We've been asked for a pallet-carrying AGV by a supplier of conveyor and palletising lines, who will sell it on as part of their own systems. It's a low, flat-decked vehicle that takes one loaded pallet from the end of a line to the warehouse, so that nobody has to drive a truck back and forth. It carries 2,500 lb (1,134 kg) on a standard 48 x 40 inch pallet (1,219 x 1,016 mm). It follows the magnetic tape they already lay, runs equally well in both directions and turns on the spot. Speed is at least 0.8 m/s loaded. They want 24 V on board, about 1,200 W at rated load, and charging from an ordinary 120 V socket.

Loading height is 300 mm at most. Keep the whole thing within 1,500 x 1,200 mm, and within a 1,800 mm circle when it turns. Empty mass should be under 300 kg, because a light forklift has to pick it up from the side. Floors are level indoor concrete, to line 3 or line 4 of DIN 18202. Truck drivers are rough: expect half the load to land on one edge of the deck first. It has to meet ISO 3691-4, so it must notice people in its path whichever way it runs, and anyone at either end must be able to stop it. Operators want to start it with a foot. If it dies in an aisle, two people must be able to push it away with the load still on.

We'd build about 100 a year. It's a middle-priced product: solid, but no luxury. We're gear-drive builders, so gearboxes are home ground. Our milling machine is small, though, and takes housings, not frame rails, and at this volume I won't pay for dies or moulds.

---

**What the brief asks of the structure and drives**

I estimate 230 kg empty, so the laden vehicle is 1,364 kg. Three load cases size it:

- **Rolling:** with 2% rolling resistance (assumed) and a start at 0.3 m/s², the wheels must push 268 + 409 = 677 N.
- **Stopping:** 1 m/s² takes 1,364 N.
- **Rough loading:** half the load on one edge is 1,134 × 9.81 / 2 = 5.6 kN.

**Turning inside 1,800 mm**

| Choice | Taken | Rejected, and why |
|---|---|---|
| Drive layout | Two driven wheels at mid-length, steered by speed difference | One steered wheel and a fixed axle 440 mm off centre: the far deck corner sweeps a 2.3 m circle |
| Corner support | Four omni-wheels on fixed axles | Castors: with 40 mm trail a 125 mm wheel needs a swing circle of over 200 mm; the bay is 113 mm wide. They also flip at each reversal |
| Suspension | None; the chassis rocks on its drive axle | Sprung drives: a guide and spring for 6.6 kN at each wheel, hard to justify on level floors |
| Motors | Offset, one before and one behind the axle | Both on the axle line: each drive reaches 400 mm inward, and only 570 mm lies between the side plates |
| Deck | 5 mm plate on a frame of 15 mm tubes | Solid 20 mm aluminium plate: about 75 kg, against about 37 kg for plate and frame |

The omni-wheels hang 4 mm above the floor in the middle of three axle holes, so the drive tyres keep their grip. The other holes give 2 and 6 mm. Laden tyres squash by an estimated 1.4 mm, which leaves about 2.6 mm for a hollow in the floor, or 4.6 mm in the top hole.

**Getting 54 N m from a small motor**

Each 24 V motor gives 1.9 N m at 2,250 rpm. Two spur stages, 20:100 and 17:102 teeth, make 30:1. At 94% efficiency that is 54 N m at 75 rpm, or 0.98 m/s on a 250 mm wheel.

| Duty, per wheel | Needed | Available |
|---|---|---|
| Start and roll | 677 / 2 × 0.125 = 42 N m | 54 N m rated |
| Stop at 1 m/s² | 1,364 / 2 × 0.125 = 85 N m | 110 N m peak |

A balanced load rests on the drive pair, 6.6 kN a wheel. The wheel's middle is 89.5 mm outside the outboard bearing and the bearings are 69 mm apart, so they carry 15.3 and 8.6 kN. An NJ208 and an NJ206 give static safeties of 3.5 and 4.2. The outboard one lasts over 20,000 h: (62/15.3)^(10/3) × 10⁶ / (60 × 75). Bending in the 40 mm shaft is 594 N m, or 95 MPa before notch effects. The shaft therefore steps down to 35 mm only inside the wheel hub, where the moment is much smaller.

**Keeping the deck low**

The wheel tops stand at 250 mm, between the deck's tubes and 12 mm under its plate. The deck surface is at 267 mm. Six stops leave 6 mm of play at each pallet end and 5 mm at each side, and their 45° faces guide a misplaced pallet down.

The 5.6 kN set-down, doubled by shock to 11.2 kN, governs the frame ends. The nose rail is a solid 60 × 25 mm bar in S355, at an estimated 180 MPa beside its holes; a tube with 4 mm walls would reach 370 MPa, over its yield stress of 355 MPa. The upper swept rails have 4 mm walls and see about 230 MPa beside the lights' holes, where 2.5 mm walls would see 330 MPa. At the sides, the deck's four cross tubes lie in pairs under the stops. They carry 2.8 kN each, 108 mm outside the side rails, and see an estimated 270 MPa without help from the plate; single tubes would reach 540 MPa.

**Three modules instead of one long frame**

A centre section carries the drives, and two alike end modules bolt to it with six M8 screws each. Two dowels hold a module while it is bolted. Each module has a lower and an upper welded ring, joined by screwed aluminium posts. That costs more work than one welded box, but the weldments stay small and the omni-wheels and scanner go in before the upper ring closes the module.

**Materials and processes for 100 vehicles a year**

| Pieces | Material | Process and what it asks |
|---|---|---|
| Deck tubes, nose rails, upper swept rails | S355 tube; flat bar for the nose rails | Sawn, mitred, welded; sleeves wherever a screw clamps a tube |
| Other ring tubes | S235 tube | The same; rail notches laser cut, with R8 corners |
| Drive plates | S235, 10 mm | Laser cut; drive holes drilled after welding, so both wheels share an axis |
| Cradles, bulkheads, guards | S235, 2 to 4 mm | Laser cut, bent where needed, with reliefs at bend ends |
| Body panels | 5052, 2 mm | Laser cut, four bends; one shape serves both sides |
| Deck plate; pallet stops | 6061-T6 | Laser cut; milled |
| Posts | 6063-T6 T-slot profile | Sawn, tapped |
| Gear case and cover | A356 | Sand cast, then milled; 1.5° draft, 2 mm stock, clamping lugs |
| Gears and pinions | 16MnCr5 | Hobbed, case hardened, seats ground |
| Output shafts; omni axles | 42CrMo4 | Turned; shaft seats ground |
| Wheel centres | Cast iron | Sand cast, turned, broached |

Bought parts include motors, spring-applied brakes, encoders, bearings, tyres, omni-wheels, batteries, scanners, tape sensors, controller, safety relay and charger.

**Seeing people and stopping without a slam**

Each end has a laser scanner behind a window, a tape sensor, a red stop button and a kick button. A stop is controlled: the motors brake at up to 1 m/s² while the safety relay watches the encoders, and then the brakes close. From full speed this takes 0.98² / 2 = 0.48 m plus ramp and response, about 0.8 m in all. The scanner field reaches 1.2 m.

The brakes alone would be harsher: 4 N m × 30 = 120 N m a wheel, or 1.4 m/s². They close at speed only on power loss or a control fault. T-handles at the front release them by cable for pushing.

**Power and wiring**

Two 12 V, 90 Ah batteries lie in the rear module, with a 100 A fuse on the plus terminal. The electronics hang under a centre lid that can stand in slots of the side plates; its leads have loops for this. One trunk cable runs from each nose's junction box. No cable crosses a turning joint.

**Assembly and service**

1. Build the gearboxes, weld the centre section, and bolt in drives and wheels.
2. Fit out both end modules and bolt them on.
3. Fit the wired lid, then the batteries with the main switch off.
4. Add panels and buttons, then the deck with four screws.

Taking the deck off gives access to the lid and batteries.

**Check against the brief**

| Target | Verdict |
|---|---|
| 1,134 kg | To be tested; the drive bearings and tyres hold it by calculation, the tyres with 6.6 kN against 11.8 kN each. The output shaft's fatigue at its notches must still be calculated |
| Pallet 1,219 × 1,016 mm | Met: 1,231 × 1,026 mm between stops |
| 0.8 m/s, both ways | Met: 0.98 m/s |
| 24 V, about 1,200 W | Met: 2 × 23 A and 4.3 A for controls make 1,207 W |
| 120 V charging | Met; 90 Ah at 8 A takes over 11 h from empty |
| Loading height 300 mm | Met: deck at 267 mm; the stops reach 299 mm |
| 1,500 × 1,200 mm | Met: 1,339 × 1,090 mm, over the stop buttons |
| 1,800 mm circle | Met: 1,613 mm |
| 300 kg | To be weighed: 230 kg estimated, perhaps 260 kg counted piece by piece, without the changes named below |
| Forklift from the side | Notches provided; lift to be tested |
| Half load on an edge | Missed at the ends when empty: 5.6 kN × 0.195 m outside the omni-wheels is 1.09 kN m, against 2.26 kN × 0.35 m = 0.79 kN m at the rear from its own weight, whose centre the batteries pull back 0.09 m, so the vehicle can tip. At the side stops it is on the point of tipping: 5.6 kN × 0.15 m outside the tyres is 0.84 kN m, against 2.26 kN × 0.39 m = 0.88 kN m. Fixed feet just clear of the floor, outside the wheels at the ends and sides, must catch it; their place and gap have still to be worked out. The frame holds by estimate if shock doubles the load to 11.2 kN: 180 MPa in the nose rail, 230 MPa in the upper swept rails and 270 MPa in the cross tubes, under their yield stress of 345 MPa for the thick bar and 355 MPa for the tubes. The omni-wheels don't hold: (11.2 + 2.26) / 2 = 6.7 kN each at an end, against the 4.9 kN asked of them; the feet or the stronger wheels named below must take it |
| DIN 18202 | To be tested: middle hole for line 4, top hole for line 3. Between the omni-wheels these allow hollows of about 2.7 and 3.6 mm, against 2.6 and 4.6 mm of room, so on line 4 the tyres may lose a tenth of their load |
| Tape following, turning on the spot, foot start, stopping from either end, pushing when dead | Provided; to be tested. Pushing takes 268 N plus the drag of gears and motors, which must be measured |
| ISO 3691-4 | To be assessed, with proof of each safety function's performance level |
| Small milling machine, no dies or moulds | Castings need only sand patterns and core boxes; the housings, about 260 × 210 mm, must be checked against the machine's travel |
| Middle price | Not costed; parts and work must be priced for 100 a year |

Weak spots, all still open:

- Without springs, the vehicle bridges on its omni-wheels where the grade changes by more than about 1.2%, or 2.2% in the top hole. Routes must avoid ramps, which the buyer has yet to confirm.
- No scanner sees the flanks, so it may turn on the spot only in marked areas; the buyer must be asked whether the sites can have them. A pressure-sensitive edge round the deck's flanks and corners must also stop the turn at a touch; the width limit leaves 55 mm a side for it. At 0.3 m/s the corners would run on about 85 mm, 30 mm in an assumed 0.1 s of response and 55 mm in braking, so the turn must be slowed until it stops within the edge's give.
- A brake stop at full speed and load may put 4.3 to 6.9 kN on a leading omni-wheel asked to take 4.9 kN. These wheels need inspection afterwards. They must be rated above 6.9 kN each, and their axles and plates recalculated; this may cost bay width.
- The omni-wheels and safety relay are specified by rating and still have to be found in a catalogue.
- Run time isn't fixed. At full rated draw the batteries last under two hours; level running needs measuring, and we need the hours wanted between charges.

**A deck that can still tip**

The model that follows has none of the three changes I ask for above: the feet, the pressure-sensitive edge with its slower turn, and the stronger omni-wheels. All three hold up its release.

design.py (build123d, millimetres) builds the pieces and their assembly, and ends with product, the parts list, where each made piece names the folder of its shop programs. Its other words: bodies: what moves as one, the first standing still; joins: how the copies of a body hold; joints: a tree, each at 0 in the pose drawn; stops: copies that meet at the end of a range; couples: gears, screws, belts and cables; rolls: how it runs on the floor; cables: drawn only; order: each copy with the way it comes from, and how far; show: about six seconds of the product at work; along: threaded on before the wire is fixed; carries: the load of its use; yearly: how many are made in a year; spec: the ratings, loads, sizes and flows of such a product; drives: what moves each axis; tools: tool points with their payload. Part 1 of 4:

FILE: design.py
"""2500 pallet AGV: two driven wheels at mid-length, four omni-wheels, two end modules and a flat deck.

x runs across the vehicle, y along it (the leading end is at -y), z up. The rear module and the right
drive are described; the front module and the left drive are the same, turned half round about z.
"""
import math
from collections import namedtuple

from build123d import *


def sin(degrees):
    return math.sin(math.radians(degrees))


def cos(degrees):
    return math.cos(math.radians(degrees))


def tan(degrees):
    return math.tan(math.radians(degrees))


def polar(radius, angle, centre=(0, 0)):
    return (centre[0] + radius * cos(angle), centre[1] + radius * sin(angle))


X, Y, Z = Vector(1, 0, 0), Vector(0, 1, 0), Vector(0, 0, 1)
BOTH = (1, -1)
ON_BASE = (Align.CENTER, Align.CENTER, Align.MIN)
UNDER_TOP = (Align.CENTER, Align.CENTER, Align.MAX)

# ---------------------------------------------------------------- standard sizes
PITCH = {3: 0.5, 4: 0.7, 5: 0.8, 6: 1, 8: 1.25, 10: 1.5, 12: 1.75}
TAP_DRILL = {3: 2.5, 4: 3.3, 5: 4.2, 6: 5, 8: 6.8, 10: 8.5, 12: 10.2}
CLEAR = {3: 3.4, 4: 4.5, 5: 5.5, 6: 6.6, 8: 9, 10: 11, 12: 13.5}
LOOSE = {5: 7, 6: 8}  # where a bent or large sheet meets a weldment
CAP_HEAD = {3: (5.5, 2.5), 4: (7, 3), 5: (8.5, 4), 6: (10, 5), 8: (13, 6), 10: (16, 8), 12: (18, 10)}  # ISO 4762: across, key
BUTTON_HEAD = {4: (7.6, 2.5), 5: (9.5, 3), 6: (10.5, 4)}  # ISO 7380
SUNK_HEAD = {4: (8.96, 2.5), 6: (13.44, 4), 8: (17.92, 5)}  # ISO 10642
HEX_HEAD = {8: (13, 5.3), 12: (18, 7.5)}  # ISO 4017: key, height
HEX_KEY, HEX_H = HEX_HEAD[8]
CLINCH = {4: (5.4, 7.9), 5: (6.4, 8.7)}  # self-clinching nuts: hole, body
RIVET_HOLE, RIVET_HEAD, RIVET_THREAD = 9, 12, (-5, -14)  # countersunk M6 rivet nuts in the tubes' walls
LEAD_IN = 0.5

# ---------------------------------------------------------------- frame
TUBE, RAIL_H, UPPER_H, TUBE_WALL, TUBE_R = 25, 50, 60, 2.5, 4
SWEPT_WALL, SWEPT_R = 4, 5  # of the upper swept rails, for a set-down of 11.2 kN
SWEEP = 20  # of the noses and of the deck's corners
CORNER_MITRE, NOSE_MITRE = (90 - SWEEP) / 2, SWEEP / 2
FRAME_X, FRAME_Y, NOSE_X = 425, 647.5, 157.5  # half width, half length, half of the nose flat
FRAME_Z0, FRAME_Z1 = 22, 247
CENTRE_Y = 185  # where the end modules meet the centre section
CORNER_Y = FRAME_Y - (FRAME_X - NOSE_X) * tan(SWEEP)
RAIL_X = FRAME_X - TUBE / 2
BAY_X = FRAME_X - TUBE
RING_CORNER_Y = CORNER_Y - TUBE / 2 * tan(CORNER_MITRE)
RING_NOSE_X = NOSE_X - TUBE / 2 * tan(NOSE_MITRE)
LOWER_Z, UPPER_Z = FRAME_Z0 + RAIL_H / 2, FRAME_Z1 - UPPER_H / 2
TIE_X = (-247, 0, 247)  # M8 bolts between a module and the centre section
TIE_Z = (FRAME_Z0 + TUBE / 2, FRAME_Z1 - TUBE / 2)
POST_Y = (CENTRE_Y + RAIL_H / 2, 517)
POST_Z, POST_H = FRAME_Z0 + RAIL_H, FRAME_Z1 - FRAME_Z0 - RAIL_H - UPPER_H
POST_CORES = [y + s * TUBE / 2 for y in POST_Y for s in (-1, 1)]
POST_R, POST_THREAD, POST_VOID = 1.5, 20, (14, 6)
SLOT_MOUTH, SLOT_LIP, SLOT_W, SLOT_SIDE, SLOT_FLOOR, SLOT_DEPTH = 6.5, 2.2, 13.5, 4, 6, 8  # 25 series T-slot
ACCESS_D, VENT_D = 13, 4
DOWEL_D, DOWEL_L, DOWEL_DEPTH = 8, 20, 12
DOWEL_SEAT, DOWEL_HOLES = DOWEL_D - 0.02, (8.1, 8.4)  # where a dowel is pressed in; where a pair slides in: one locates, the other clocks
PILOT_X, PILOT_PROUD = 124, 8  # two dowels in each lower bar carry a module until it is bolted, and set its height
SLEEVE_D, SLEEVE_BORE, SLEEVE_PLAY = {6: 12, 8: 14}, {6: LOOSE[6], 8: CLEAR[8]}, 0.25  # welded through a tube wherever a screw clamps it
SWEPT_HOLE_D, SWEPT_HOLES = 20, (40, 110)
RING_HOLE_D, RING_HOLE_Z, RING_HOLE_Y, SWEPT_HOLE_END = 8, 200, 478, 20  # in the inner faces of the upper ring
FORK_Y, FORK_FOOT, FORK_TOP, FORK_Z, FORK_R = 294, 116, 100, 61, 8

# ---------------------------------------------------------------- deck
DECK_X, DECK_FLAT_X, DECK_T, DECK_R = 545, 400, 5, 5
DECK_TUBE_H, DECK_WALL, DECK_BEAM_W = 15, 2, 50  # flat tubes under the plate, so that the deck's edge is 20 in all
DECK_CORNER_Y = FRAME_Y - (DECK_X - DECK_FLAT_X) * tan(SWEEP)
DECK_RING_Y = DECK_CORNER_Y - TUBE / 2 * tan(CORNER_MITRE)
DECK_RING_X = DECK_FLAT_X - TUBE / 2 * tan(NOSE_MITRE)
DECK_TUBE_Z, DECK_UNDER = FRAME_Z1 + DECK_TUBE_H / 2, FRAME_Z1 + DECK_TUBE_H
DECK_Z = DECK_UNDER + DECK_T
DECK_SCREW = CENTRE_Y - TUBE / 2
DECK_RIB_X = (-RAIL_X, 0, RAIL_X)
STOP_L, STOP_W, STOP_H, STOP_LAND, STOP_R, STOP_EDGE = 86, 32, 32, 8, 4, 2
STOP_Y, STOP_SCREW, STOP_THREAD = 502, 29, 14
DECK_CROSS_Y = [STOP_Y + a * DECK_BEAM_W / 2 for a in (-1, 1)]  # a pair of tubes under the side stops

# ---------------------------------------------------------------- body panels
PANEL_T, PANEL_R, PANEL_LAP, PANEL_CORNER_Y = 2, 2, 12, 552
PANEL_Z1 = FRAME_Z1 - 2  # clear of the deck, so that the panels carry no load
WINDOW_Z0, WINDOW_Z1, WINDOW_END, WINDOW_TAPER, WINDOW_RISE, WINDOW_R = 136, 170, 19, 80, 10, 10
WIDE_Z0, WIDE_Z1, WIDE_FROM, WIDE_TO, WIDE_R = 117, 188, 105, 232, 15
LIT_Y, LIT_Z0, LIT_Z1, LIT_WEB, LIT_R = 155, 82, 181, 10, 3
PEAK_W, PEAK_SLANT, BLOCK_R, BAR_W = 146, 59, 28, 28
DIFFUSER_T, DIFFUSER_LAP = 3, 12
FORK_HOLE_D, FORK_HOLE_Z, AXLE_HOLE_D = 25, 84, 12
SIDE_SCREWS = ((210, 52), (485, 60))
SEAM_Z = (33, 101, 212)
BUTTON_X, BUTTON_Z, BUTTON_HOLE, BUTTON_OPENING = 75, 85, 22.5, 62  # IEC 60947-5-1 hole for 22 mm controls, in 6 of panel at most
BUTTON_NOTCH = (3.2, 13)  # keeps them from turning: width, and height over the hole's centre
KICK_SCREWS = ((57, 124), (107, 124))

# ---------------------------------------------------------------- end module
SHEET_T, SHEET_R, RELIEF = 3, 3, 6
CRADLE_X, CRADLE_Z, CRADLE_Y0, CRADLE_Y1 = 287, 62, CENTRE_Y + TUBE, 525
CRADLE_EAR_X, CRADLE_EAR_Z, CRADLE_PAD_X, CRADLE_PAD_Y, CRADLE_PAD_R = 234, 180, 254, 445, 20
EAR_PLATE_T, EAR_PLATE_H = 12, 50  # takes the tie bolt's pull into the cradle's wall
BULKHEAD_T, BULKHEAD_Z0, BULKHEAD_PLAY = 4, 30, 1
BULKHEAD_FACE = CRADLE_Y1 + BULKHEAD_T
CONTROL_X, CONTROL_Z1, CONTROL_T, CONTROL_SCREW_Z = 123, 135, 5, (42, 104)
NOSE_POST_X = CONTROL_X - TUBE / 2
# The chassis is unsprung and rocks on its drive axle, 0.3 degrees each way when laden. In the middle hole the omni-wheels leave the tyres loaded
# on a floor to DIN 18202, line 4; the top hole is for a floor to line 3.
OMNI_D, OMNI_Y, OMNI_LIFT, AXLE_PITCH, AXLE_RISE = 125, 440, 4, 20, 2
OMNI_Z = OMNI_D / 2 + OMNI_LIFT
AXLE_HOLES = [(OMNI_Y + AXLE_PITCH * k, OMNI_Z - AXLE_RISE * k) for k in (-1, 0, 1)]  # three heights to suit the floor
OUTER_PLATE_T, INNER_PLATE_T, AXLE_PLATE_H, AXLE_PLATE_Z, AXLE_PLATE_Y0, AXLE_PLATE_Y1 = 12, 20, 50, 65, 385, 495
AXLE_NOTCH_L, AXLE_NOTCH_Z = 70, 50
AXLE_D, AXLE_PLAY, AXLE_THREAD, AXLE_RELIEF = 15, 0.05, 10, (7.7, 2.5)
AXLE_SOCKET = 6  # the plain shank enters the inner plate, so that the thread bears none of the wheel's load
AXLE_HEAD_D, AXLE_HEAD_H, AXLE_KEY, AXLE_KEY_DEPTH = 20, 10, 6, 5
AXLE_X0, AXLE_X1 = CRADLE_X + INNER_PLATE_T, BAY_X - OUTER_PLATE_T
AXLE_L = BAY_X - AXLE_X0 + AXLE_SOCKET + 1  # the head stays off the outer plate, so that the shoulder seats
OMNI_X, OMNI_W, OMNI_FLOAT = (AXLE_X0 + AXLE_X1) / 2, 70, 0.5
SPACER_D, SPACER_BORE, SPACER_L = 20, AXLE_D + 0.2, (AXLE_X1 - AXLE_X0 - OMNI_W) / 2 - OMNI_FLOAT
ROLLER_D, ROLLER_L, ROLLER_PIN, ROLLERS, ROW_PITCH = 22, 30, 8, 8, 23
OMNI_BEARING, OMNI_BOSS_D, OMNI_HOLE_D, OMNI_HOLE_R = (35, 11), 44, 6, 29  # 6202: outside, width
ROLLER_ORBIT = (OMNI_D - ROLLER_D) / 2
SCANNER_Y, SCANNER_Z, SCANNER_W, SCANNER_SCREW = 585, 88, 80, 30
BRACKET_WASHER = (9, 4.3, 0.8)  # ISO 7089 M4
SHELF_X, SHELF_WING_X, SHELF_WING_Z, SHELF_TOP, SHELF_SCREW = 42, 68, 104, 145, (56, 126)
SENSOR_Y, SENSOR_Z, SENSOR_SIZE, SENSOR_SCREW = 583, 55, (165, 30, 25), 70
HANGER_X, HANGER_GAP_X, HANGER_GAP_Z, HANGER_TOP, HANGER_SCREW = 82, 48, 78, 100, (65, 84)
ADJUST = 8  # travel of the brackets' slots
# An end light hangs under each upper swept rail, in the wide part of the window and over the scanner's plane. Its lens looks out and down:
# it lights the window, and throws a blue patch on the floor 480 ahead.
LIGHT_AT, LIGHT_L, LIGHT_H, LIGHT_TILT, LIGHT_LENS_R = 160, 160, 22, 20, 30  # LIGHT_AT: along the rail, from the body's corner
LIGHT_SCREW, LIGHT_FOOT, LIGHT_LEAD_Z = 92, (202, 3), 178
Clip = namedtuple("Clip", "d base height")  # the cable, the self-adhesive foot, and from that to the cable's middle
CABLE_CLIP, TRUNK_CLIP, CLIP_FOOT = Clip(5, 19, 4.5), Clip(8, 25, 10), 2
CLIP_X, WALL_CLIP_Y, GLOW_CLIP_X, CHARGER_CLIP_Y = 47, (245, 400), 330, 225
JUNCTION_X, JUNCTION_Z, JUNCTION_SIZE, JUNCTION_SCREW = 205, 84, (150, 34, 21), 68
JUNCTION_PORTS, TRUNK_X, TRUNK_HOLE = [JUNCTION_X + 19 * (k - 2.5) for k in range(6)], 255, 16
# Behind each wide part of a window, under the light, is a port: the charge inlet and the main switch at the rear, a brake release each at the front.
PORT_X, PORT_Z = 257, 141
PORT_HOLE, PORT_BODY, PORT_FLANGE, PORT_FLANGE_T, PORT_SCREW = 45, 44, 64, 4, 26.5  # those of a NEMA 5-15 flanged inlet
INLET_L, INLET_WELL, INLET_DEPTH = 40, 40, 20
CHARGER_Y, CHARGER_Z, CHARGER_SIZE, CHARGER_SCREW, CHARGER_FOOT = 310, 160, (116, 90, 55), (64, 38), 3
INHIBIT_Z = 174  # the charger's second lead
CHARGE_FUSE_Y, CHARGE_FUSE_Z, CHARGE_FUSE_SIZE, CHARGE_FUSE_SCREW, CHARGE_FUSE_CAP = 385, 200, (60, 40, 28), 22, (30, 16, 10)
CHARGE_FUSE_LEAD, CHARGE_WIRE_D, CHARGE_CLIP_X = (17, 22), 4, (20, -170)  # its two leads, from its middle and from the wall
# The remote's antenna looks out through the front window, beside a brake release and behind the scanner's sector.
ANTENNA_X, ANTENNA_Z = 330, (WINDOW_Z0 + WINDOW_Z1) / 2
ANTENNA_SIZE, ANTENNA_SCREW, ANTENNA_HOLE, COAX_Z = (70, 54, 16), 29, 12, 170
MAINS_X, GROMMET_Y, GROMMET_HOLE, EARTH_Y, EARTH_Z = 318, 440, 14, 470, 102
BATTERY_SIZE, BATTERY_X, BATTERY_Y = (208, 306, 168), 125, 368  # BCI group 27, lying on its side
TERMINAL_Y, TERMINAL_Z, TERMINAL_H, LUG_T, LUG_L = 122, 197, 3, 2, 23
FUSE_SIZE, FUSE_BOLT_L = (22, 21, 10), 22
Lug = namedtuple("Lug", "d hole t length")  # a small ring lug; its length runs from the hole to the barrel's end
EARTH_RING, CHARGE_RING = Lug(10, 5.3, 1, 15), Lug(15, 8.4, 1, 18)
STRAP_W, STRAP_T, STRAP_SLOT = 50, 1.5, (5, 56)
SLING_W, SLING_Y, SLING_GRIP, SLING_RISE = 25, 70, 130, 14  # each battery lies in two slings, one for each hand
BATTERY_Z = CRADLE_Z + SHEET_T + STRAP_T

# ---------------------------------------------------------------- centre section
PLATE_X, PLATE_T, PLATE_SLOT, PLATE_SLOT_R = 285, 10, 70, 10
LID_T, LID_Z, LID_Y, LID_SCREW_Y, LID_GRIP = 3, 233, 157, 100, (235, 25)
PARK_Y, PARK_W, PARK_DEPTH = 133, 10, 30
BELLY_T, BELLY_SCREW_X = 3, (-210, -70, 70, 210)
GUARD_X, GUARD_T, GUARD_R, GUARD_Z0, GUARD_Z1, GUARD_SCREW_Z = 401, 2, 2, 30, 185, (90, 165)
GLOW_Z, GLOW_SIZE, GLOW_SCREW, GLOW_LEAD_Y, GLOW_HOLE = 130, (330, 100, 6), (70, 16), 150, 12
# Units under the lid: centre, size, and their M4 screws from the centre
Unit = namedtuple("Unit", "at size screws")
CONTROLLER = Unit((0, 0), (190, 140, 30), [(a * 85, b * 60) for a in BOTH for b in BOTH])
RELAY = Unit((137, 0), (76, 140, 45), [(a * 25, b * 55) for a in BOTH for b in BOTH])
CONTACTOR = Unit((-138, 0), (56, 50, 60), [(a * 20, 0) for a in BOTH])
FUSE_BLOCK = Unit((-128, 112), (70, 76, 45), [(0, b * 28) for b in BOTH])
RECEIVER = Unit((60, -120), (70, 44, 22), [(a * 27, 0) for a in BOTH])
BEEPER = Unit((230, 130), (44, 44, 20), [(a * 14, 0) for a in BOTH])
LID_UNITS = (CONTROLLER, RELAY, CONTACTOR, FUSE_BLOCK, RECEIVER, BEEPER)
BOARD_AT, BOARD_SIZE, BOARD_R, BOARD_HOLE_D, STANDOFF_D, STANDOFF_L = (85, 116), (170, 74, 1.6), 3, 3.2, 4.2, 10
BOARD_HOLES = [(x, y) for x in (-80, -27, 27, 80) for y in (-12, 12)]
BOARD_Z = LID_Z + LID_T - STANDOFF_L
SOCKETS = {"supply": (-70, -27), "charger": (-52, -10), "controller": (-62, 27), "receiver": (-42, 27), "left glow": (-13, 27), "relay": (27, 27),
           "front": (63, 27), "rear": (55, -27), "right glow": (20, -27), "beeper": (66, 0)}  # in the board's coordinates

# ---------------------------------------------------------------- drives
# A drive's own axes: z outward along the wheel's axle from the drive plate's inner face, x along the vehicle, y up.
WHEEL_D, WHEEL_W, WHEEL_X, TYRE_BORE, TYRE_R = 250, 75, 357.5, 200, 6
AXLE_Z = WHEEL_D / 2
RIM_BORE, WEB_T, HUB_D, HUB_Z0, HUB_Z1, HUB_GRIP = 184, 10, 64, -52.5, 20, (60, 14)
HUB_ROOM, HUB_SHOULDER = 41, -34.5  # the shaft steps down only inside the hub, near the wheel's inner face
WASHER_D, WASHER_T, LOCK_WASHER = 48, 8, (19.5, 13, 2)  # under an M12 bolt of class 8.8, tightened with 80 N m
Gear = namedtuple("Gear", "module teeth z0 z1")
MOTOR_PINION, FIRST_GEAR = Gear(1, 20, -76, -58), Gear(1, 100, -74, -60)
SHAFT_PINION, FINAL_GEAR = Gear(1.5, 17, -57, -29), Gear(1.5, 102, -55, -31)
BACKLASH = 0.08  # off each wheel's teeth
FIRST_RATIO, FINAL_RATIO = FIRST_GEAR.teeth / MOTOR_PINION.teeth, FINAL_GEAR.teeth / SHAFT_PINION.teeth
FIRST_SPAN = FIRST_GEAR.module * (FIRST_GEAR.teeth + MOTOR_PINION.teeth) / 2
FINAL_SPAN = FINAL_GEAR.module * (FINAL_GEAR.teeth + SHAFT_PINION.teeth) / 2
MOTOR_SPAN, MOTOR_ANGLE = 97, 198
COUNTER_ANGLE = MOTOR_ANGLE - math.degrees(math.acos((FINAL_SPAN**2 + MOTOR_SPAN**2 - FIRST_SPAN**2) / (2 * FINAL_SPAN * MOTOR_SPAN)))
MOTOR_AT, COUNTER_AT = polar(MOTOR_SPAN, MOTOR_ANGLE), polar(FINAL_SPAN, COUNTER_ANGLE)
Bearing = namedtuple("Bearing", "bore outside width land seat")  # ISO 15; N7 seats for the wheel's shaft, fitted warm; H7 for the countershaft
NJ208, NJ206, B6203 = Bearing(40, 80, 18, 49.5, 79.98), Bearing(30, 62, 16, 37.5, 61.98), Bearing(17, 40, 12, 24.4, 40)
SEAT_FIT, AXLE_FIT, SLIP_FIT, END_FLOAT = 0.01, 0.015, 0.02, 0.3  # k6 journals; m5 on the wheel's shaft; play of keyed hubs; room behind the cover's bearings
OUTER_Z, SPLIT_Z, BACK_Z = -26, -78, -100  # inner face of the outboard bearings; split face; motor face
Key = namedtuple("Key", "w h length shaft_depth hub_depth seat z")  # DIN 6885 A
WHEEL_KEY, FINAL_KEY = Key(10, 8, 45, 5, 3.3, 35, 66), Key(12, 8, 22, 5, 3.3, 44, -41)
FIRST_KEY, MOTOR_KEY = Key(6, 6, 14, 3.5, 2.8, 20, -66), Key(3, 3, 14, 1.8, 1.4, 9, -67)
WHEEL_Z = WHEEL_X - PLATE_X
SHAFT_END, SHAFT_THREAD, COLLAR_D, COLLAR_L = WHEEL_Z + HUB_Z1 - 0.5, 28, 49, 6
FINAL_BOSS_D, FIRST_HUB_D, NECK_D, RING_D = 56, 34, 21.5, 24
UNDERCUT_W, UNDERCUT_DEPTH, CENTRE_D = 2, 0.3, 4  # run-out for the grinding wheel; 60 degree centres
AXLE_UNDERCUT_W, AXLE_UNDERCUT_R = 3, 1  # round-bottomed at the output shaft's shoulders, against fatigue
CAST_STOCK, CAST_DRAFT, CAST_R, CORE_PRINT, CASE_WALL, CASE_FLOOR = 2, 1.5, 3, 20, 6, 7
LOBES = (((0, 0), 83), (COUNTER_AT, 56), (MOTOR_AT, 45))  # the gear room at the parting
BOSS_R, BOSS_BLEND, SEAT_WALL = 13, 6, 8
MOUNT_BOLTS = ((55, 74), (55, -74), (-55, -87), (-55, 93))
COVER_SCREWS = (*MOUNT_BOLTS, (-144, 55))
DOWELS = ((92, 0), (-130, -67))
# In the cover the first dowel has a hole and the second a slot that points at the first: one locates, the other clocks.
COVER_DOWEL_HOLE, DOWEL_SLOT_L = DOWEL_D + 0.02, 10
MOUNT_THREAD, COVER_THREAD = 22, 16
LUGS_AT, LUG_R, LUG_H = ((89, 46), (-96, -90), (-120, 91)), 11, 10  # both castings are clamped by these for milling
GREASE_PLUGS, GREASE_PLUG, GREASE_PLUG_L = ((30, 52), (-30, -52)), 8, 8  # to fill and to drain
NOSE_D, NOSE_L, NOSE_BORE = PLATE_SLOT - 0.4, 12, 50
SEAL_D, SEAL_W = 52, 7  # DIN 3760 A 40 x 52 x 7
CAP_D, CAP_W, CAP_SUNK = 28, 7, 1  # an anvil backs the countershaft's outboard inner ring through this bore, and a sealing cap then shuts it
RELIEF_STEP, RELIEF_DEPTH = 9, 1  # keeps the housing off the inner rings
MOTOR_D, MOTOR_L, MOTOR_PILOT, MOTOR_PCD, MOTOR_THREAD = 110, 220, 50, 65, 12  # IEC 56 B14 face
MOTOR_GLAND_Z, BRUSH_Z = -145, -190
RETAINER_D, RETAINER_GROOVE, RETAINER_T, RETAINER_LAND = 14, 7, 0.9, 2  # DIN 6799 clip in front of the motor's pinion
MOTOR_SCREWS = [polar(MOTOR_PCD / 2, 45 + 90 * k) for k in range(4)]
SPOT_D, SPOT_Z = 10, BACK_Z + CASE_FLOOR - CAST_STOCK
BRAKE_D, BRAKE_L, BRAKE_SCREWS = 100, 40, [polar(43, 60 + 120 * k) for k in range(3)]
LEVER_R, LEVER_ANGLE, LEVER_Z, CABLE_STOP_Z = 82, 135, -24, (-50, -54, -64)  # hand release, and the stop for its cable's sheath
ENCODER_D, ENCODER_L, ENCODER_FLANGE, ENCODER_EARS, ENCODER_SCREWS = 58, 40, 3, (78, 16), [(0, 33), (0, -33)]  # 58 mm hollow-shaft type

# ---------------------------------------------------------------- the load
PALLET_W, PALLET_L, BOARD_T, STRINGER = 1016, 1219, 16, (35, 89)  # GMA 48 x 40 pallet
PALLET_H = 2 * BOARD_T + STRINGER[1]
SACK, SACK_R, LAYERS = (546, 364, 112), 42, 8


# ================================================================ features
# A drilled hole: depth is that of the drill's full diameter, thread the tapped depth.
Bore = namedtuple("Bore", "at along d depth thread countersink reamed", defaults=(0, 0, False))
# A tube's late holes are drilled in a jig once its frame is welded.
Tube = namedtuple("Tube", "length w h start end bores late wall r", defaults=(0, 0, (), (), TUBE_WALL, TUBE_R))


def facing(at, way):
    """The place at a point whose z axis points that way."""
    return Plane(origin=Vector(at), z_dir=Vector(way)).location


def frame(at, x_dir, z_dir):
    return Plane(origin=Vector(at), x_dir=x_dir, z_dir=z_dir).location


def tapped(at, along, d, thread):
    return Bore(at, along, d, thread + 3 * PITCH[d], thread)


def tapped_through(at, along, d, thickness):
    return tapped(at, along, d, thickness + 2 * PITCH[d])


def for_rivet_nut(at, along, wall=TUBE_WALL):
    return Bore(at, along, RIVET_HOLE, wall + 1, countersink=RIVET_HEAD)


def for_dowel(at, along, d, thickness):
    return Bore(at, along, d, thickness + 1, countersink=d + 2 * LEAD_IN)


def first_drill(bore):
    """Diameter and depth of the drill that goes before a tap or a reamer."""
    return (round(bore.d - 0.2, 1), bore.depth + 1) if bore.reamed else (TAP_DRILL[bore.d] if bore.thread else bore.d, bore.depth)


def point_length(d):
    return d / 2 / tan(59)


def drill(bores):
    """Cuts the holes into the part in hand."""
    for bore in bores:
        core, depth = first_drill(bore)
        with Locations(facing(bore.at, bore.along)):
            Cylinder(core / 2, depth, align=ON_BASE, mode=Mode.SUBTRACT)
            with Locations((0, 0, depth)):
                Cone(core / 2, 0, point_length(core), align=ON_BASE, mode=Mode.SUBTRACT)
            if bore.thread or bore.reamed:
                Cylinder(bore.d / 2, bore.thread or bore.depth, align=ON_BASE, mode=Mode.SUBTRACT)
            if bore.countersink:
                Cone(bore.countersink / 2, 0, bore.countersink / 2, align=ON_BASE, mode=Mode.SUBTRACT)


def cylinder(d, z0, z1, at=(0, 0), mode=Mode.ADD):
    with Locations((*at, min(z0, z1))):
        Cylinder(d / 2, abs(z1 - z0), align=ON_BASE, mode=mode)


def seat(d, mouth, floor, at=(0, 0)):
    """Cuts a bore along z with a lead-in at its mouth."""
    cylinder(d, mouth, floor, at, Mode.SUBTRACT)
    with Locations(facing((*at, mouth), Z * (floor - mouth))):
        Cone(d / 2 + LEAD_IN, d / 2, LEAD_IN, align=ON_BASE, mode=Mode.SUBTRACT)


def outline(points, plane=Plane.XY):
    """A face through corners (x, y) or (x, y, radius)."""
    with BuildSketch(plane) as sketch:
        Polygon(*[p[:2] for p in points], align=None)
        for p in points:
            if len(p) > 2:
                fillet(sketch.vertices().sort_by_distance((*p[:2], 0))[0], p[2])
    return sketch.sketch


def turned(points, mode=Mode.ADD):
    """Revolves corners (r, z) about z into the part in hand."""
    revolve(outline(points, Plane.XZ), Axis.Z, mode=mode)


def stepped(steps):
    """Corners (r, z) along a shaft of steps (d, z0, z1), each free edge broken."""
    points = []
    for k, (d, z0, z1) in enumerate(steps):
        r = d / 2
        rises, falls = k == 0 or steps[k - 1][0] < d, k == len(steps) - 1 or steps[k + 1][0] < d
        points += [(r - LEAD_IN, z0), (r, z0 + LEAD_IN)] if rises else [(r, z0)]
        points += [(r, z1 - LEAD_IN), (r - LEAD_IN, z1)] if falls else [(r, z1)]
    return points


def bored(d, z0, z1):
    """Corners (r, z) down a bore from z1 to z0, with a lead-in at each end."""
    return [(d / 2 + LEAD_IN, z1), (d / 2, z1 - LEAD_IN), (d / 2, z0 + LEAD_IN), (d / 2 + LEAD_IN, z0)]


def groove(d, z0, z1, *radius):
    turned([(d / 2, z0, *radius), (d, z0), (d, z1), (d / 2, z1, *radius)], Mode.SUBTRACT)


def centre_hole(z, way):
    with Locations(facing((0, 0, z), way)):
        Cone(CENTRE_D / 2, 0, CENTRE_D / 2 / tan(30), align=ON_BASE, mode=Mode.SUBTRACT)


def hexagon(key, z0, z1, mode=Mode.ADD):
    with BuildSketch(Plane.XY.offset(z0)) as section:
        RegularPolygon(key / 2, 6, major_radius=False)
    extrude(section.sketch, amount=z1 - z0, mode=mode)


def hexagon_socket(key, top, depth):
    hexagon(key, top, top - depth, Mode.SUBTRACT)


def sawn_tube(tube):
    """A steel tube along x from 0 to its length, mitred at the ends and drilled."""
    with BuildPart() as part:
        with BuildSketch(Plane.YZ.offset(-tube.w)):
            RectangleRounded(tube.w, tube.h, tube.r)
            if tube.wall:  # a solid bar has none
                RectangleRounded(tube.w - 2 * tube.wall, tube.h - 2 * tube.wall, tube.r - tube.wall, mode=Mode.SUBTRACT)
        extrude(amount=tube.length + 2 * tube.w)
        split(bisect_by=Plane((0, 0, 0), z_dir=(cos(tube.start), -sin(tube.start), 0)), keep=Keep.TOP)
        split(bisect_by=Plane((tube.length, 0, 0), z_dir=(cos(tube.end), -sin(tube.end), 0)), keep=Keep.BOTTOM)
        drill([*tube.bores, *tube.late])
    return part.part


def cut_plate(blank, thickness, bores=()):
    """A laser-cut blank on z = 0, drilled."""
    with BuildPart() as part:
        extrude(blank, amount=thickness, dir=Z)
        drill(bores)
    return part.part


def sleeve_holes(xs, screw, y=0):
    return [Bore((x, y, DECK_TUBE_H / 2), -Z, SLEEVE_D[screw] + SLEEVE_PLAY, DECK_TUBE_H + 1) for x in xs]


def crush_sleeve(screw, length):
    with BuildPart() as part:
        with BuildSketch():
            Circle(SLEEVE_D[screw] / 2)
            Circle(SLEEVE_BORE[screw] / 2, mode=Mode.SUBTRACT)
        extrude(amount=length)
    return part.part


def make_bolt_sleeve():
    return crush_sleeve(8, TUBE)


def make_deck_sleeve():
    return crush_sleeve(8, DECK_TUBE_H)


def make_stop_sleeve():
    return crush_sleeve(6, DECK_TUBE_H)


def vent(x):
    return [Bore((x, 0, -DECK_TUBE_H / 2), Z, VENT_D, DECK_WALL + 1)]


# ================================================================ deck
def deck_tube(length, start=0, end=0, bores=(), w=TUBE):
    return Tube(length, w, DECK_TUBE_H, start, end, bores, wall=DECK_WALL)


DECK_SPAN, DECK_RIB_Y = 2 * (DECK_X - TUBE), CENTRE_Y - DECK_BEAM_W / 2
DECK_SIDE_TUBE = deck_tube(2 * DECK_RING_Y, CORNER_MITRE, -CORNER_MITRE, sleeve_holes([DECK_RING_Y + a * STOP_Y + b * STOP_SCREW for a in BOTH for b in BOTH], 6))
DECK_END_TUBE = deck_tube(2 * DECK_RING_X, NOSE_MITRE, -NOSE_MITRE, sleeve_holes([DECK_RING_X + b * STOP_SCREW for b in BOTH], 6))
DECK_CORNER_TUBE = deck_tube((DECK_X - TUBE / 2 - DECK_RING_X) / cos(SWEEP), CORNER_MITRE, -NOSE_MITRE)
DECK_BEAM = deck_tube(DECK_SPAN, bores=sleeve_holes([DECK_SPAN / 2 + a * DECK_SCREW for a in BOTH], 8, DECK_SCREW - CENTRE_Y), w=DECK_BEAM_W)
DECK_CROSS_TUBE = deck_tube(DECK_SPAN, bores=vent(DECK_SPAN / 2), w=DECK_BEAM_W)
DECK_RIB = deck_tube(2 * DECK_RIB_Y, bores=vent(DECK_RIB_Y))
DECK_SCREWS = [(a * DECK_SCREW, b * DECK_SCREW) for a in BOTH for b in BOTH]
DECK_BORES = [Bore((x, y, DECK_T), -Z, CLEAR[8], DECK_T + 1, countersink=SUNK_HEAD[8][0]) for x, y in DECK_SCREWS]
# A stop's origin is the middle of its outer lower edge; +y points in toward the pallet.
STOPS = [*(Location((a * DECK_X, b * STOP_Y, DECK_Z), 90 * a) for a in BOTH for b in BOTH),
         *(Location((0, b * FRAME_Y, DECK_Z), 90 + 90 * b) for b in BOTH)]
STOP_BORES = [tapped((a * STOP_SCREW, TUBE / 2, 0), Z, 6, STOP_THREAD) for a in BOTH]
STOP_SCREWS = [tuple((stop * Pos(bore.at)).position)[:2] for stop in STOPS for bore in STOP_BORES]


def make_deck_side_tube():
    return sawn_tube(DECK_SIDE_TUBE)


def make_deck_end_tube():
    return sawn_tube(DECK_END_TUBE)


def make_deck_corner_tube():
    return sawn_tube(DECK_CORNER_TUBE)


def make_deck_beam():
    return sawn_tube(DECK_BEAM)


def make_deck_cross_tube():
    return sawn_tube(DECK_CROSS_TUBE)


def make_deck_rib():
    return sawn_tube(DECK_RIB)


def deck_blank():
    half = [(DECK_X, DECK_CORNER_Y), (DECK_FLAT_X, FRAME_Y), (-DECK_FLAT_X, FRAME_Y), (-DECK_X, DECK_CORNER_Y)]
    with BuildSketch() as blank:
        Polygon(*half, *[(-x, -y) for x, y in half], align=None)
        fillet(blank.vertices(), DECK_R)
        with Locations(*STOP_SCREWS):
            Circle(LOOSE[6] / 2, mode=Mode.SUBTRACT)
    return blank.sketch


def make_deck_plate():
    return cut_plate(deck_blank(), DECK_T, DECK_BORES)


def make_pallet_stop():
    with BuildPart() as stop:
        with BuildSketch():
            with Locations((0, STOP_W / 2)):
                RectangleRounded(STOP_L, STOP_W, STOP_R)
        extrude(amount=STOP_H)
        chamfer(stop.edges().group_by(Axis.Z)[-1], STOP_EDGE)
        split(bisect_by=Plane((0, STOP_LAND, STOP_H), z_dir=(0, 1, 1)), keep=Keep.BOTTOM)  # guides the pallet down
        drill(STOP_BORES)
    return stop.part


# ================================================================ end module: rings and posts
def post_bores(toward, h):
    """Screw holes in the wall on the posts' side, and key holes opposite."""
    return [bore for y in POST_CORES for bore in (
        Bore((y - CENTRE_Y, 0, toward * h / 2), -toward * Z, CLEAR[6], TUBE_WALL + 1),
        Bore((y - CENTRE_Y, 0, -toward * h / 2), toward * Z, ACCESS_D, TUBE_WALL + 1, countersink=ACCESS_D + 2 * LEAD_IN))]


def tie_bores(z):
    return [Bore((BAY_X + x, TUBE / 2, z), -Y, SLEEVE_D[8] + SLEEVE_PLAY, TUBE + 1) for x in TIE_X]


def ring_hole(x, side=1, z=RING_HOLE_Z, wall=TUBE_WALL):
    """In a rail of the upper ring; side 1 is its inner face."""
    return Bore((x, side * TUBE / 2, z - UPPER_Z), -side * Y, RING_HOLE_D, wall + 1)


SIDE_RAIL_L = RING_CORNER_Y - CENTRE_Y
SWEPT_RAIL_L = (RAIL_X - RING_NOSE_X) / cos(SWEEP)
UPPER_SIDE_RAIL = Tube(SIDE_RAIL_L, TUBE, UPPER_H, 0, -CORNER_MITRE, [ring_hole(POST_Y[0] - CENTRE_Y, -1, UPPER_Z), ring_hole(RING_HOLE_Y - CENTRE_Y)],
                       post_bores(-1, UPPER_H))
LOWER_SIDE_RAIL = Tube(SIDE_RAIL_L, TUBE, RAIL_H, 0, -CORNER_MITRE, late=post_bores(1, RAIL_H) + [
    for_rivet_nut((y - CENTRE_Y, -TUBE / 2, z - LOWER_Z), Y) for y, z in SIDE_SCREWS])
# One piece serves both hands: its hole lies at mid-height, and the light's rivet nuts have holes in the top and the bottom wall
UPPER_SWEPT_RAIL = Tube(SWEPT_RAIL_L, TUBE, UPPER_H, CORNER_MITRE, -NOSE_MITRE, [ring_hole(SWEPT_RAIL_L - SWEPT_HOLE_END, z=UPPER_Z, wall=SWEPT_WALL), *(
    for_rivet_nut((LIGHT_AT + a * LIGHT_SCREW, 0, b * UPPER_H / 2), -b * Z, SWEPT_WALL) for a in BOTH for b in BOTH)], wall=SWEPT_WALL, r=SWEPT_R)
LOWER_SWEPT_RAIL = UPPER_SWEPT_RAIL._replace(h=RAIL_H, bores=[Bore((x, -TUBE / 2, 0), Y, SWEPT_HOLE_D, TUBE_WALL + 1) for x in SWEPT_HOLES],
                                             wall=TUBE_WALL, r=TUBE_R)
# A solid bar
NOSE_RAIL = Tube(2 * RING_NOSE_X, TUBE, UPPER_H, NOSE_MITRE, -NOSE_MITRE,
                 [Bore((RING_NOSE_X + a * STOP_SCREW, 0, UPPER_H / 2), -Z, ACCESS_D, 5) for a in BOTH],  # room for the end stop's screw heads
                 [tapped((RING_NOSE_X, -TUBE / 2, SEAM_Z[2] - UPPER_Z), Y, 6, 10)], wall=0, r=1)
NOSE_STUB = Tube(RING_NOSE_X - CONTROL_X, TUBE, RAIL_H, NOSE_MITRE, 0)
NOSE_POST = Tube(CONTROL_Z1 - FRAME_Z0, TUBE, TUBE,
                 bores=[Bore((KICK_SCREWS[1][1] - FRAME_Z0, TUBE / 2, NOSE_POST_X - KICK_SCREWS[1][0]), -Y, LOOSE[5], TUBE_WALL + 1)],  # room for a nose screw's tip
                 late=[for_rivet_nut((z - FRAME_Z0, TUBE / 2, 0), -Y) for z in CONTROL_SCREW_Z])
UPPER_CROSS_TUBE = Tube(2 * BAY_X, TUBE, TUBE, bores=tie_bores(0))
LOWER_CROSS_TUBE = Tube(2 * BAY_X, TUBE, RAIL_H, bores=tie_bores(TIE_Z[0] - LOWER_Z), late=[
    for_dowel((BAY_X + a * PILOT_X, -TUBE / 2, TIE_Z[0] - LOWER_Z), Y, d, TUBE_WALL) for a, d in zip(BOTH, DOWEL_HOLES)])
DIVIDER = Tube(CRADLE_Y1 - CRADLE_Y0, TUBE, TUBE)
POST_BORES = [Bore((0, a * TUBE / 2, z), way, 6, POST_THREAD + 3, POST_THREAD) for a in BOTH for z, way in ((0, Z), (POST_H, -Z))]


def fork_notch(y):
    """Corners (y, z) of the notch for a fork's tine, running out below the frame."""
    lean = (FORK_FOOT - FORK_TOP) / 2 / (FORK_Z - FRAME_Z0)
    foot, z = FORK_FOOT / 2 + lean * FRAME_Z0, 0
    return [(y - foot, z), (y + foot, z), (y + FORK_TOP / 2, FORK_Z, FORK_R), (y - FORK_TOP / 2, FORK_Z, FORK_R)]


def rail_notches():
    """Corners, in a lower side rail's x and z, of the fork notch and of the notch that lets the omni axle in."""
    y0, y1, top = OMNI_Y - AXLE_NOTCH_L / 2, OMNI_Y + AXLE_NOTCH_L / 2, POST_Z + FRAME_Z0
    axle = [(y1, top), (y0, top), (y0, AXLE_NOTCH_Z, FORK_R), (y1, AXLE_NOTCH_Z, FORK_R)]
    return [[(p[0] - CENTRE_Y, p[1] - LOWER_Z, *p[2:]) for p in notch] for notch in (fork_notch(FORK_Y), axle)]


def mirrored(piece):
    with BuildPart() as part:
        add(piece)
        mirror(about=Plane.XZ, mode=Mode.REPLACE)
    return part.part


def make_upper_right_rail():
    return sawn_tube(UPPER_SIDE_RAIL)


def make_upper_left_rail():
    return mirrored(make_upper_right_rail())


def make_lower_right_rail():
    tube = sawn_tube(LOWER_SIDE_RAIL)
    with BuildPart() as rail:
        add(tube)
        for notch in rail_notches():
            extrude(outline(notch, Plane.XZ), amount=TUBE, both=True, mode=Mode.SUBTRACT)
    return rail.part


def make_lower_left_rail():
    return mirrored(make_lower_right_rail())


def make_upper_swept_rail():
    return sawn_tube(UPPER_SWEPT_RAIL)


def make_lower_swept_rail():
    return sawn_tube(LOWER_SWEPT_RAIL)


def make_nose_rail():
    return sawn_tube(NOSE_RAIL)


def make_nose_stub():
    return sawn_tube(NOSE_STUB)


def make_nose_post():
    return sawn_tube(NOSE_POST)


def make_upper_cross_tube():
    return sawn_tube(UPPER_CROSS_TUBE)


def make_lower_cross_tube():
    return sawn_tube(LOWER_CROSS_TUBE)


def make_divider():
    return sawn_tube(DIVIDER)


def post_section():
    half = [(SLOT_MOUTH / 2, 0), (SLOT_MOUTH / 2, SLOT_LIP), (SLOT_W / 2, SLOT_LIP), (SLOT_W / 2, SLOT_SIDE), (SLOT_FLOOR / 2, SLOT_DEPTH)]
    faces = [Location((0, -RAIL_H / 2), 0), Location((0, RAIL_H / 2), 180),
             *(Location((a * TUBE / 2, b * TUBE / 2), 90 * a) for a in BOTH for b in BOTH)]
    with BuildSketch() as section:
        RectangleRounded(TUBE, RAIL_H, POST_R)
        with Locations(*faces):
            Polygon(*half, *[(-x, y) for x, y in reversed(half)], align=None, mode=Mode.SUBTRACT)
        RectangleRounded(*POST_VOID, POST_R, mode=Mode.SUBTRACT)
        with Locations((0, TUBE / 2), (0, -TUBE / 2)):
            Circle(TAP_DRILL[6] / 2, mode=Mode.SUBTRACT)
    return section.sketch


def make_slotted_post():
    section = post_section()
    with BuildPart() as post:
        extrude(section, amount=POST_H)
        drill(POST_BORES)
    return post.part


# ================================================================ end module: cradle, axle plates and brackets
BEND_OUT = SHEET_R + SHEET_T
STRAP_SLOTS = [(a * BATTERY_X + b * (BATTERY_SIZE[0] + STRAP_SLOT[0]) / 2, BATTERY_Y) for a in BOTH for b in BOTH]
CHARGER_SCREWS = [(CHARGER_Y + a * CHARGER_SCREW[0], CHARGER_Z + b * CHARGER_SCREW[1]) for a in BOTH for b in BOTH]
CHARGE_FUSE_SCREWS = [(CHARGE_FUSE_Y + a * CHARGE_FUSE_SCREW, CHARGE_FUSE_Z) for a in BOTH]
CRADLE_BORES = [*(Bore((-CRADLE_X, y, z), X, CLINCH[5][0], SHEET_T + 2, reamed=True) for y, z in CHARGER_SCREWS),
                Bore((-CRADLE_X, EARTH_Y, EARTH_Z), X, 5, SHEET_T + 2, reamed=True)]
EAR_PLATE_L = CRADLE_X - BEND_OUT - CRADLE_EAR_X
EAR_PLATE_BORES = [Bore((TIE_X[-1] - CRADLE_EAR_X, EAR_PLATE_T / 2, (EAR_PLATE_H - TUBE) / 2), -Y, CLEAR[8], EAR_PLATE_T + 1)]


def angle_section(corner, u_end, v_end, plane, t=SHEET_T, r=SHEET_R):
    """Two legs of sheet that meet in a square bend: its outer corner, and where the legs end along each axis."""
    u, v = corner
    du, dv = math.copysign(t, u_end - u), math.copysign(t, v_end - v)
    return outline([(u, v, r + t), (u_end, v), (u_end, v + dv), (u + du, v + dv, r), (u + du, v_end), (u, v_end)], plane)


def make_cradle():
    """Floor and side walls, with an ear for the tie bolt and a pad for the deck on each wall."""
    wall_x, ear_y, pad_z = CRADLE_X - SHEET_T, CRADLE_Y0 + BEND_OUT, FRAME_Z1 - BEND_OUT
    with BuildPart() as cradle:
        extrude(angle_section((CRADLE_X, CRADLE_Z), 0, FRAME_Z1, Plane.XZ.offset(-CRADLE_Y0)), amount=CRADLE_Y1 - CRADLE_Y0, dir=Y)
        with BuildSketch(Plane.YZ.offset(wall_x)):  # where the wall is bent away, and the reliefs
            with Locations((CRADLE_Y0, CRADLE_EAR_Z)):
                Rectangle(BEND_OUT, FRAME_Z1 - CRADLE_EAR_Z, align=Align.MIN)
            with Locations((CRADLE_PAD_Y, pad_z)):
                Rectangle(CRADLE_Y1 - CRADLE_PAD_Y, BEND_OUT, align=Align.MIN)
            with Locations((CRADLE_Y0, CRADLE_EAR_Z - RELIEF / 2)):
                SlotCenterToCenter(2 * BEND_OUT, RELIEF)
            with Locations((CRADLE_PAD_Y - RELIEF / 2, FRAME_Z1)):
                SlotCenterToCenter(2 * BEND_OUT, RELIEF, rotation=90)
        extrude(amount=SHEET_T, mode=Mode.SUBTRACT)
        extrude(angle_section((CRADLE_X, CRADLE_Y0), CRADLE_EAR_X, ear_y + 1, Plane.XY.offset(CRADLE_EAR_Z)), amount=FRAME_Z1 - CRADLE_EAR_Z, dir=Z)
        extrude(angle_section((CRADLE_X, FRAME_Z1), CRADLE_PAD_X, pad_z - 1, Plane.XZ.offset(-CRADLE_PAD_Y)), amount=CRADLE_Y1 - CRADLE_PAD_Y, dir=Y)
        fillet(cradle.edges().filter_by(Axis.Z).sort_by_distance((CRADLE_PAD_X, CRADLE_PAD_Y, FRAME_Z1))[0], CRADLE_PAD_R)
        drill([Bore((TIE_X[-1], CRADLE_Y0, TIE_Z[1]), Y, CLEAR[8], SHEET_T + 1)])
        mirror(about=Plane.YZ)
        with BuildSketch(Plane.XY.offset(CRADLE_Z)):
            with Locations(*STRAP_SLOTS):
                SlotOverall(STRAP_SLOT[1], STRAP_SLOT[0], rotation=90)
        extrude(amount=SHEET_T, mode=Mode.SUBTRACT)
        drill([Bore((-CRADLE_X, GROMMET_Y, PORT_Z), X, GROMMET_HOLE, SHEET_T + 1), *CRADLE_BORES])
        drill([Bore((CRADLE_X, y, z), -X, CLEAR[4], SHEET_T + 1) for y, z in CHARGE_FUSE_SCREWS])
    return cradle.part


# The bulkhead and the control plate lie flat in the vehicle's x and z, their outer face on z = 0.
SHELF_SCREWS = [(a * SHELF_SCREW[0], SHELF_SCREW[1]) for a in BOTH]
HANGER_SCREWS = [(a * HANGER_SCREW[0], HANGER_SCREW[1]) for a in BOTH]
JUNCTION_SCREWS = [(JUNCTION_X + a * JUNCTION_SCREW, JUNCTION_Z) for a in BOTH]
INLET_SCREWS, SWITCH_SCREWS = ([(a * PORT_X, PORT_Z + b * PORT_SCREW) for b in BOTH] for a in (-1, 1))
ANTENNA_SCREWS = [(-ANTENNA_X + a * ANTENNA_SCREW, ANTENNA_Z) for a in BOTH]
BULKHEAD_BORES = [tapped_through((*p, 0), Z, 4, BULKHEAD_T)
                  for p in SHELF_SCREWS + HANGER_SCREWS + JUNCTION_SCREWS + INLET_SCREWS + SWITCH_SCREWS + ANTENNA_SCREWS]
CONTROL_SCREWS = [(a * NOSE_POST_X, z) for a in BOTH for z in CONTROL_SCREW_Z]
CONTROL_BORES = [*(Bore((*p, 0), Z, CLEAR[6], CONTROL_T + 1, countersink=SUNK_HEAD[6][0]) for p in CONTROL_SCREWS),
                 *(tapped_through((0, z, 0), Z, 6, CONTROL_T) for z in SEAM_Z[:2]),
                 *(tapped_through((*p, 0), Z, 5, CONTROL_T) for p in KICK_SCREWS)]

def bulkhead_blank():
    narrow = BAY_X - BULKHEAD_PLAY  # lets the upper ring down over it
    half = [(BAY_X, BULKHEAD_Z0), (BAY_X, POST_Z), (narrow, POST_Z + 10), (narrow, FRAME_Z1, 5)]  # its top edge bears the deck
    plate = outline([*half, *[(-p[0], *p[1:]) for p in reversed(half)]])
    with BuildSketch() as blank:
        add(plate)
        with Locations((TRUNK_X, JUNCTION_Z)):
            Circle(TRUNK_HOLE / 2, mode=Mode.SUBTRACT)
        with Locations((-PORT_X, PORT_Z), (PORT_X, PORT_Z)):
            Circle(PORT_HOLE / 2, mode=Mode.SUBTRACT)
        with Locations((-ANTENNA_X, ANTENNA_Z)):
            Circle(ANTENNA_HOLE / 2, mode=Mode.SUBTRACT)
    return blank.sketch


def make_bulkhead():
    return cut_plate(bulkhead_blank(), BULKHEAD_T, BULKHEAD_BORES)


def control_blank():
    with BuildSketch() as blank:
        with Locations((0, (FRAME_Z0 + CONTROL_Z1) / 2)):
            RectangleRounded(2 * CONTROL_X - 1, CONTROL_Z1 - FRAME_Z0, 3)
        with Locations((BUTTON_X, BUTTON_Z), (-BUTTON_X, BUTTON_Z)):
            Circle(BUTTON_HOLE / 2, mode=Mode.SUBTRACT)
            Rectangle(*BUTTON_NOTCH, align=(Align.CENTER, Align.MIN), mode=Mode.SUBTRACT)
    return blank.sketch


def make_control_plate():
    return cut_plate(control_blank(), CONTROL_T, CONTROL_BORES)


AXLE_PLACES = [(y - AXLE_PLATE_Y0, z - AXLE_PLATE_Z) for y, z in AXLE_HOLES]
OUTER_PLATE_L, INNER_PLATE_L = AXLE_PLATE_Y1 - AXLE_PLATE_Y0, CRADLE_Y1 - AXLE_PLATE_Y0
OUTER_PLATE_BORES = [Bore((x, OUTER_PLATE_T / 2, z), -Y, AXLE_D, OUTER_PLATE_T + 1) for x, z in AXLE_PLACES]
INNER_PLATE_BORES = [bore for x, z in AXLE_PLACES for bore in (Bore((x, -INNER_PLATE_T / 2, z), Y, AXLE_D, AXLE_SOCKET),
                                                               tapped_through((x, -INNER_PLATE_T / 2, z), Y, AXLE_THREAD, INNER_PLATE_T))]


def sawn_bar(length, w, h, bores):
    with BuildPart() as bar:
        with BuildSketch(Plane.YZ):
            Rectangle(w, h)
        extrude(amount=length)
        drill(bores)
    return bar.part


def make_outer_axle_plate():
    return sawn_bar(OUTER_PLATE_L, OUTER_PLATE_T, AXLE_PLATE_H, OUTER_PLATE_BORES)


def make_inner_axle_plate():
    return sawn_bar(INNER_PLATE_L, INNER_PLATE_T, AXLE_PLATE_H, INNER_PLATE_BORES)


def make_inner_left_axle_plate():
    return mirrored(make_inner_axle_plate())


def make_ear_plate():
    return sawn_bar(EAR_PLATE_L, EAR_PLATE_T, EAR_PLATE_H, EAR_PLATE_BORES)


# The omni axle's shoulder is a 118 degree cone from z = 0 down. It is tightened with 25 N m into the drill's cone in the inner plate, which centres it.
AXLE_TIP, AXLE_NECK = 0.5 + AXLE_SOCKET - INNER_PLATE_T, -point_length(AXLE_D - AXLE_THREAD)
AXLE_CORNERS = [*stepped([(AXLE_THREAD, AXLE_TIP, AXLE_NECK)])[:2], (AXLE_THREAD / 2, AXLE_NECK), ((AXLE_D - AXLE_PLAY) / 2, -point_length(AXLE_PLAY)),
                ((AXLE_D - AXLE_PLAY) / 2, AXLE_L), *stepped([(AXLE_HEAD_D, AXLE_L, AXLE_L + AXLE_HEAD_H)])]
AXLE_PILOT = Bore((0, 0, AXLE_L + AXLE_HEAD_H), -Z, AXLE_KEY, AXLE_KEY_DEPTH + 1)


def make_omni_axle():
    with BuildPart() as axle:
        turned([(0, AXLE_TIP), *AXLE_CORNERS, (0, AXLE_L + AXLE_HEAD_H)])
        groove(AXLE_RELIEF[0], AXLE_NECK - AXLE_RELIEF[1], AXLE_NECK)
        centre_hole(AXLE_TIP, Z)
        drill([AXLE_PILOT])
        hexagon_socket(AXLE_KEY, AXLE_L + AXLE_HEAD_H, AXLE_KEY_DEPTH)
    return axle.part


def sleeve(d, bore, length):
    with BuildPart() as part:
        turned([*stepped([(d, 0, length)]), *bored(bore, 0, length)])
    return part.part


def make_omni_spacer():
    return sleeve(SPACER_D, SPACER_BORE, SPACER_L)


# Both brackets are drawn with y = 0 on the bulkhead's face; their legs are outlined in x and z.
SHELF_Z = SCANNER_Z - SHEET_T
SHELF_L = SCANNER_Y - BULKHEAD_FACE + SCANNER_W / 2
SHELF_HOLES = [(a * SCANNER_SCREW, SCANNER_Y - BULKHEAD_FACE + b * SCANNER_SCREW) for a in BOTH for b in BOTH]
HANGER_L = SENSOR_Y - BULKHEAD_FACE + SENSOR_SIZE[1] / 2
HANGER_HOLES = [(a * SENSOR_SCREW, SENSOR_Y - BULKHEAD_FACE) for a in BOTH]
Bracket = namedtuple("Bracket", "x z length leg slots holes screw")
SHELF = Bracket(SHELF_X, SHELF_Z, SHELF_L, [(SHELF_X, SHELF_WING_Z, 3), (SHELF_WING_X, SHELF_WING_Z, 5), (SHELF_WING_X, SHELF_TOP, 5)],
                SHELF_SCREWS, SHELF_HOLES, 5)
HANGER = Bracket(HANGER_X, SENSOR_Z, HANGER_L, [(HANGER_X, HANGER_TOP, 5), (HANGER_GAP_X, HANGER_TOP, 5), (HANGER_GAP_X, HANGER_GAP_Z, 5)],
                 HANGER_SCREWS, HANGER_HOLES, 4)


def bracket_leg(bracket):
    half = [(bracket.x, bracket.z + BEND_OUT), *bracket.leg]
    plate = outline([*half, *[(-p[0], *p[1:]) for p in reversed(half)]])
    with BuildSketch() as leg:
        add(plate)
        with Locations(*bracket.slots):
            SlotCenterToCenter(ADJUST, CLEAR[4], rotation=90, mode=Mode.SUBTRACT)
    return leg.sketch


def bracket_foot(bracket):
    plate = outline([(-bracket.x, BEND_OUT), (bracket.x, BEND_OUT), (bracket.x, bracket.length, 5), (-bracket.x, bracket.length, 5)])
    with BuildSketch() as foot:
        add(plate)
        with Locations(*bracket.holes):
            Circle(CLEAR[bracket.screw] / 2, mode=Mode.SUBTRACT)
    return foot.sketch


def bent_bracket(bracket):
    leg, foot = Plane.XZ * bracket_leg(bracket), Plane.XY.offset(bracket.z) * bracket_foot(bracket)
    with BuildPart() as part:
        extrude(angle_section((0, bracket.z), BEND_OUT + 1, bracket.z + BEND_OUT + 1, Plane.YZ), amount=bracket.x, both=True)
        extrude(leg, amount=SHEET_T, dir=Y)
        extrude(foot, amount=SHEET_T, dir=Z)
    return part.part


def make_scanner_bracket():
    return bent_bracket(SHELF)


def make_sensor_bracket():
    return bent_bracket(HANGER)


# ================================================================ body panels
# The right panel: its rear nose lies on the frame, its front nose laps over the left panel.
NOSE_Y = {1: FRAME_Y, -1: FRAME_Y + PANEL_T}


def swept_length(end):
    return (NOSE_Y[end] - PANEL_CORNER_Y) / sin(SWEEP)


def nose_corner(end):
    return FRAME_X - swept_length(end) * cos(SWEEP)


def lit_panes():
    peak_end, bar = PEAK_W - LIT_Y, LIT_Y - BAR_W
    left, right = peak_end + LIT_WEB, bar - LIT_WEB
    return [outline([(-LIT_Y, LIT_Z0, LIT_R), (peak_end, LIT_Z0, LIT_R), (peak_end - PEAK_SLANT, LIT_Z1, LIT_R), (PEAK_SLANT - LIT_Y, LIT_Z1, LIT_R)]),
            outline([(left, LIT_Z0, LIT_R), (right, LIT_Z0, BLOCK_R), (right, LIT_Z1, LIT_R), (left, LIT_Z1, BLOCK_R)]),
            outline([(bar, LIT_Z0, LIT_R), (LIT_Y, LIT_Z0, LIT_R), (LIT_Y, LIT_Z1, LIT_R), (bar, LIT_Z1, LIT_R)])]


def diffuser_blank():
    y, z0, z1 = LIT_Y + DIFFUSER_LAP, LIT_Z0 - DIFFUSER_LAP, LIT_Z1 + DIFFUSER_LAP
    return outline([(-y - DIFFUSER_LAP, z0, LIT_R), (y, z0, LIT_R), (y, z1, LIT_R), (PEAK_SLANT - y, z1, LIT_R)])


def side_openings():
    """In the vehicle's y and z."""
    shapes = [*lit_panes(), *(outline(fork_notch(b * FORK_Y)) for b in BOTH)]
    with BuildSketch() as openings:
        add(shapes)
        for b in BOTH:
            with Locations((b * FORK_Y, FORK_HOLE_Z)):
                Circle(FORK_HOLE_D / 2)
            with Locations((b * OMNI_Y, OMNI_Z)):
                Circle(AXLE_HOLE_D / 2)
            with Locations(*[(b * y, z) for y, z in SIDE_SCREWS]):
                Circle(LOOSE[6] / 2)
    return openings.sketch
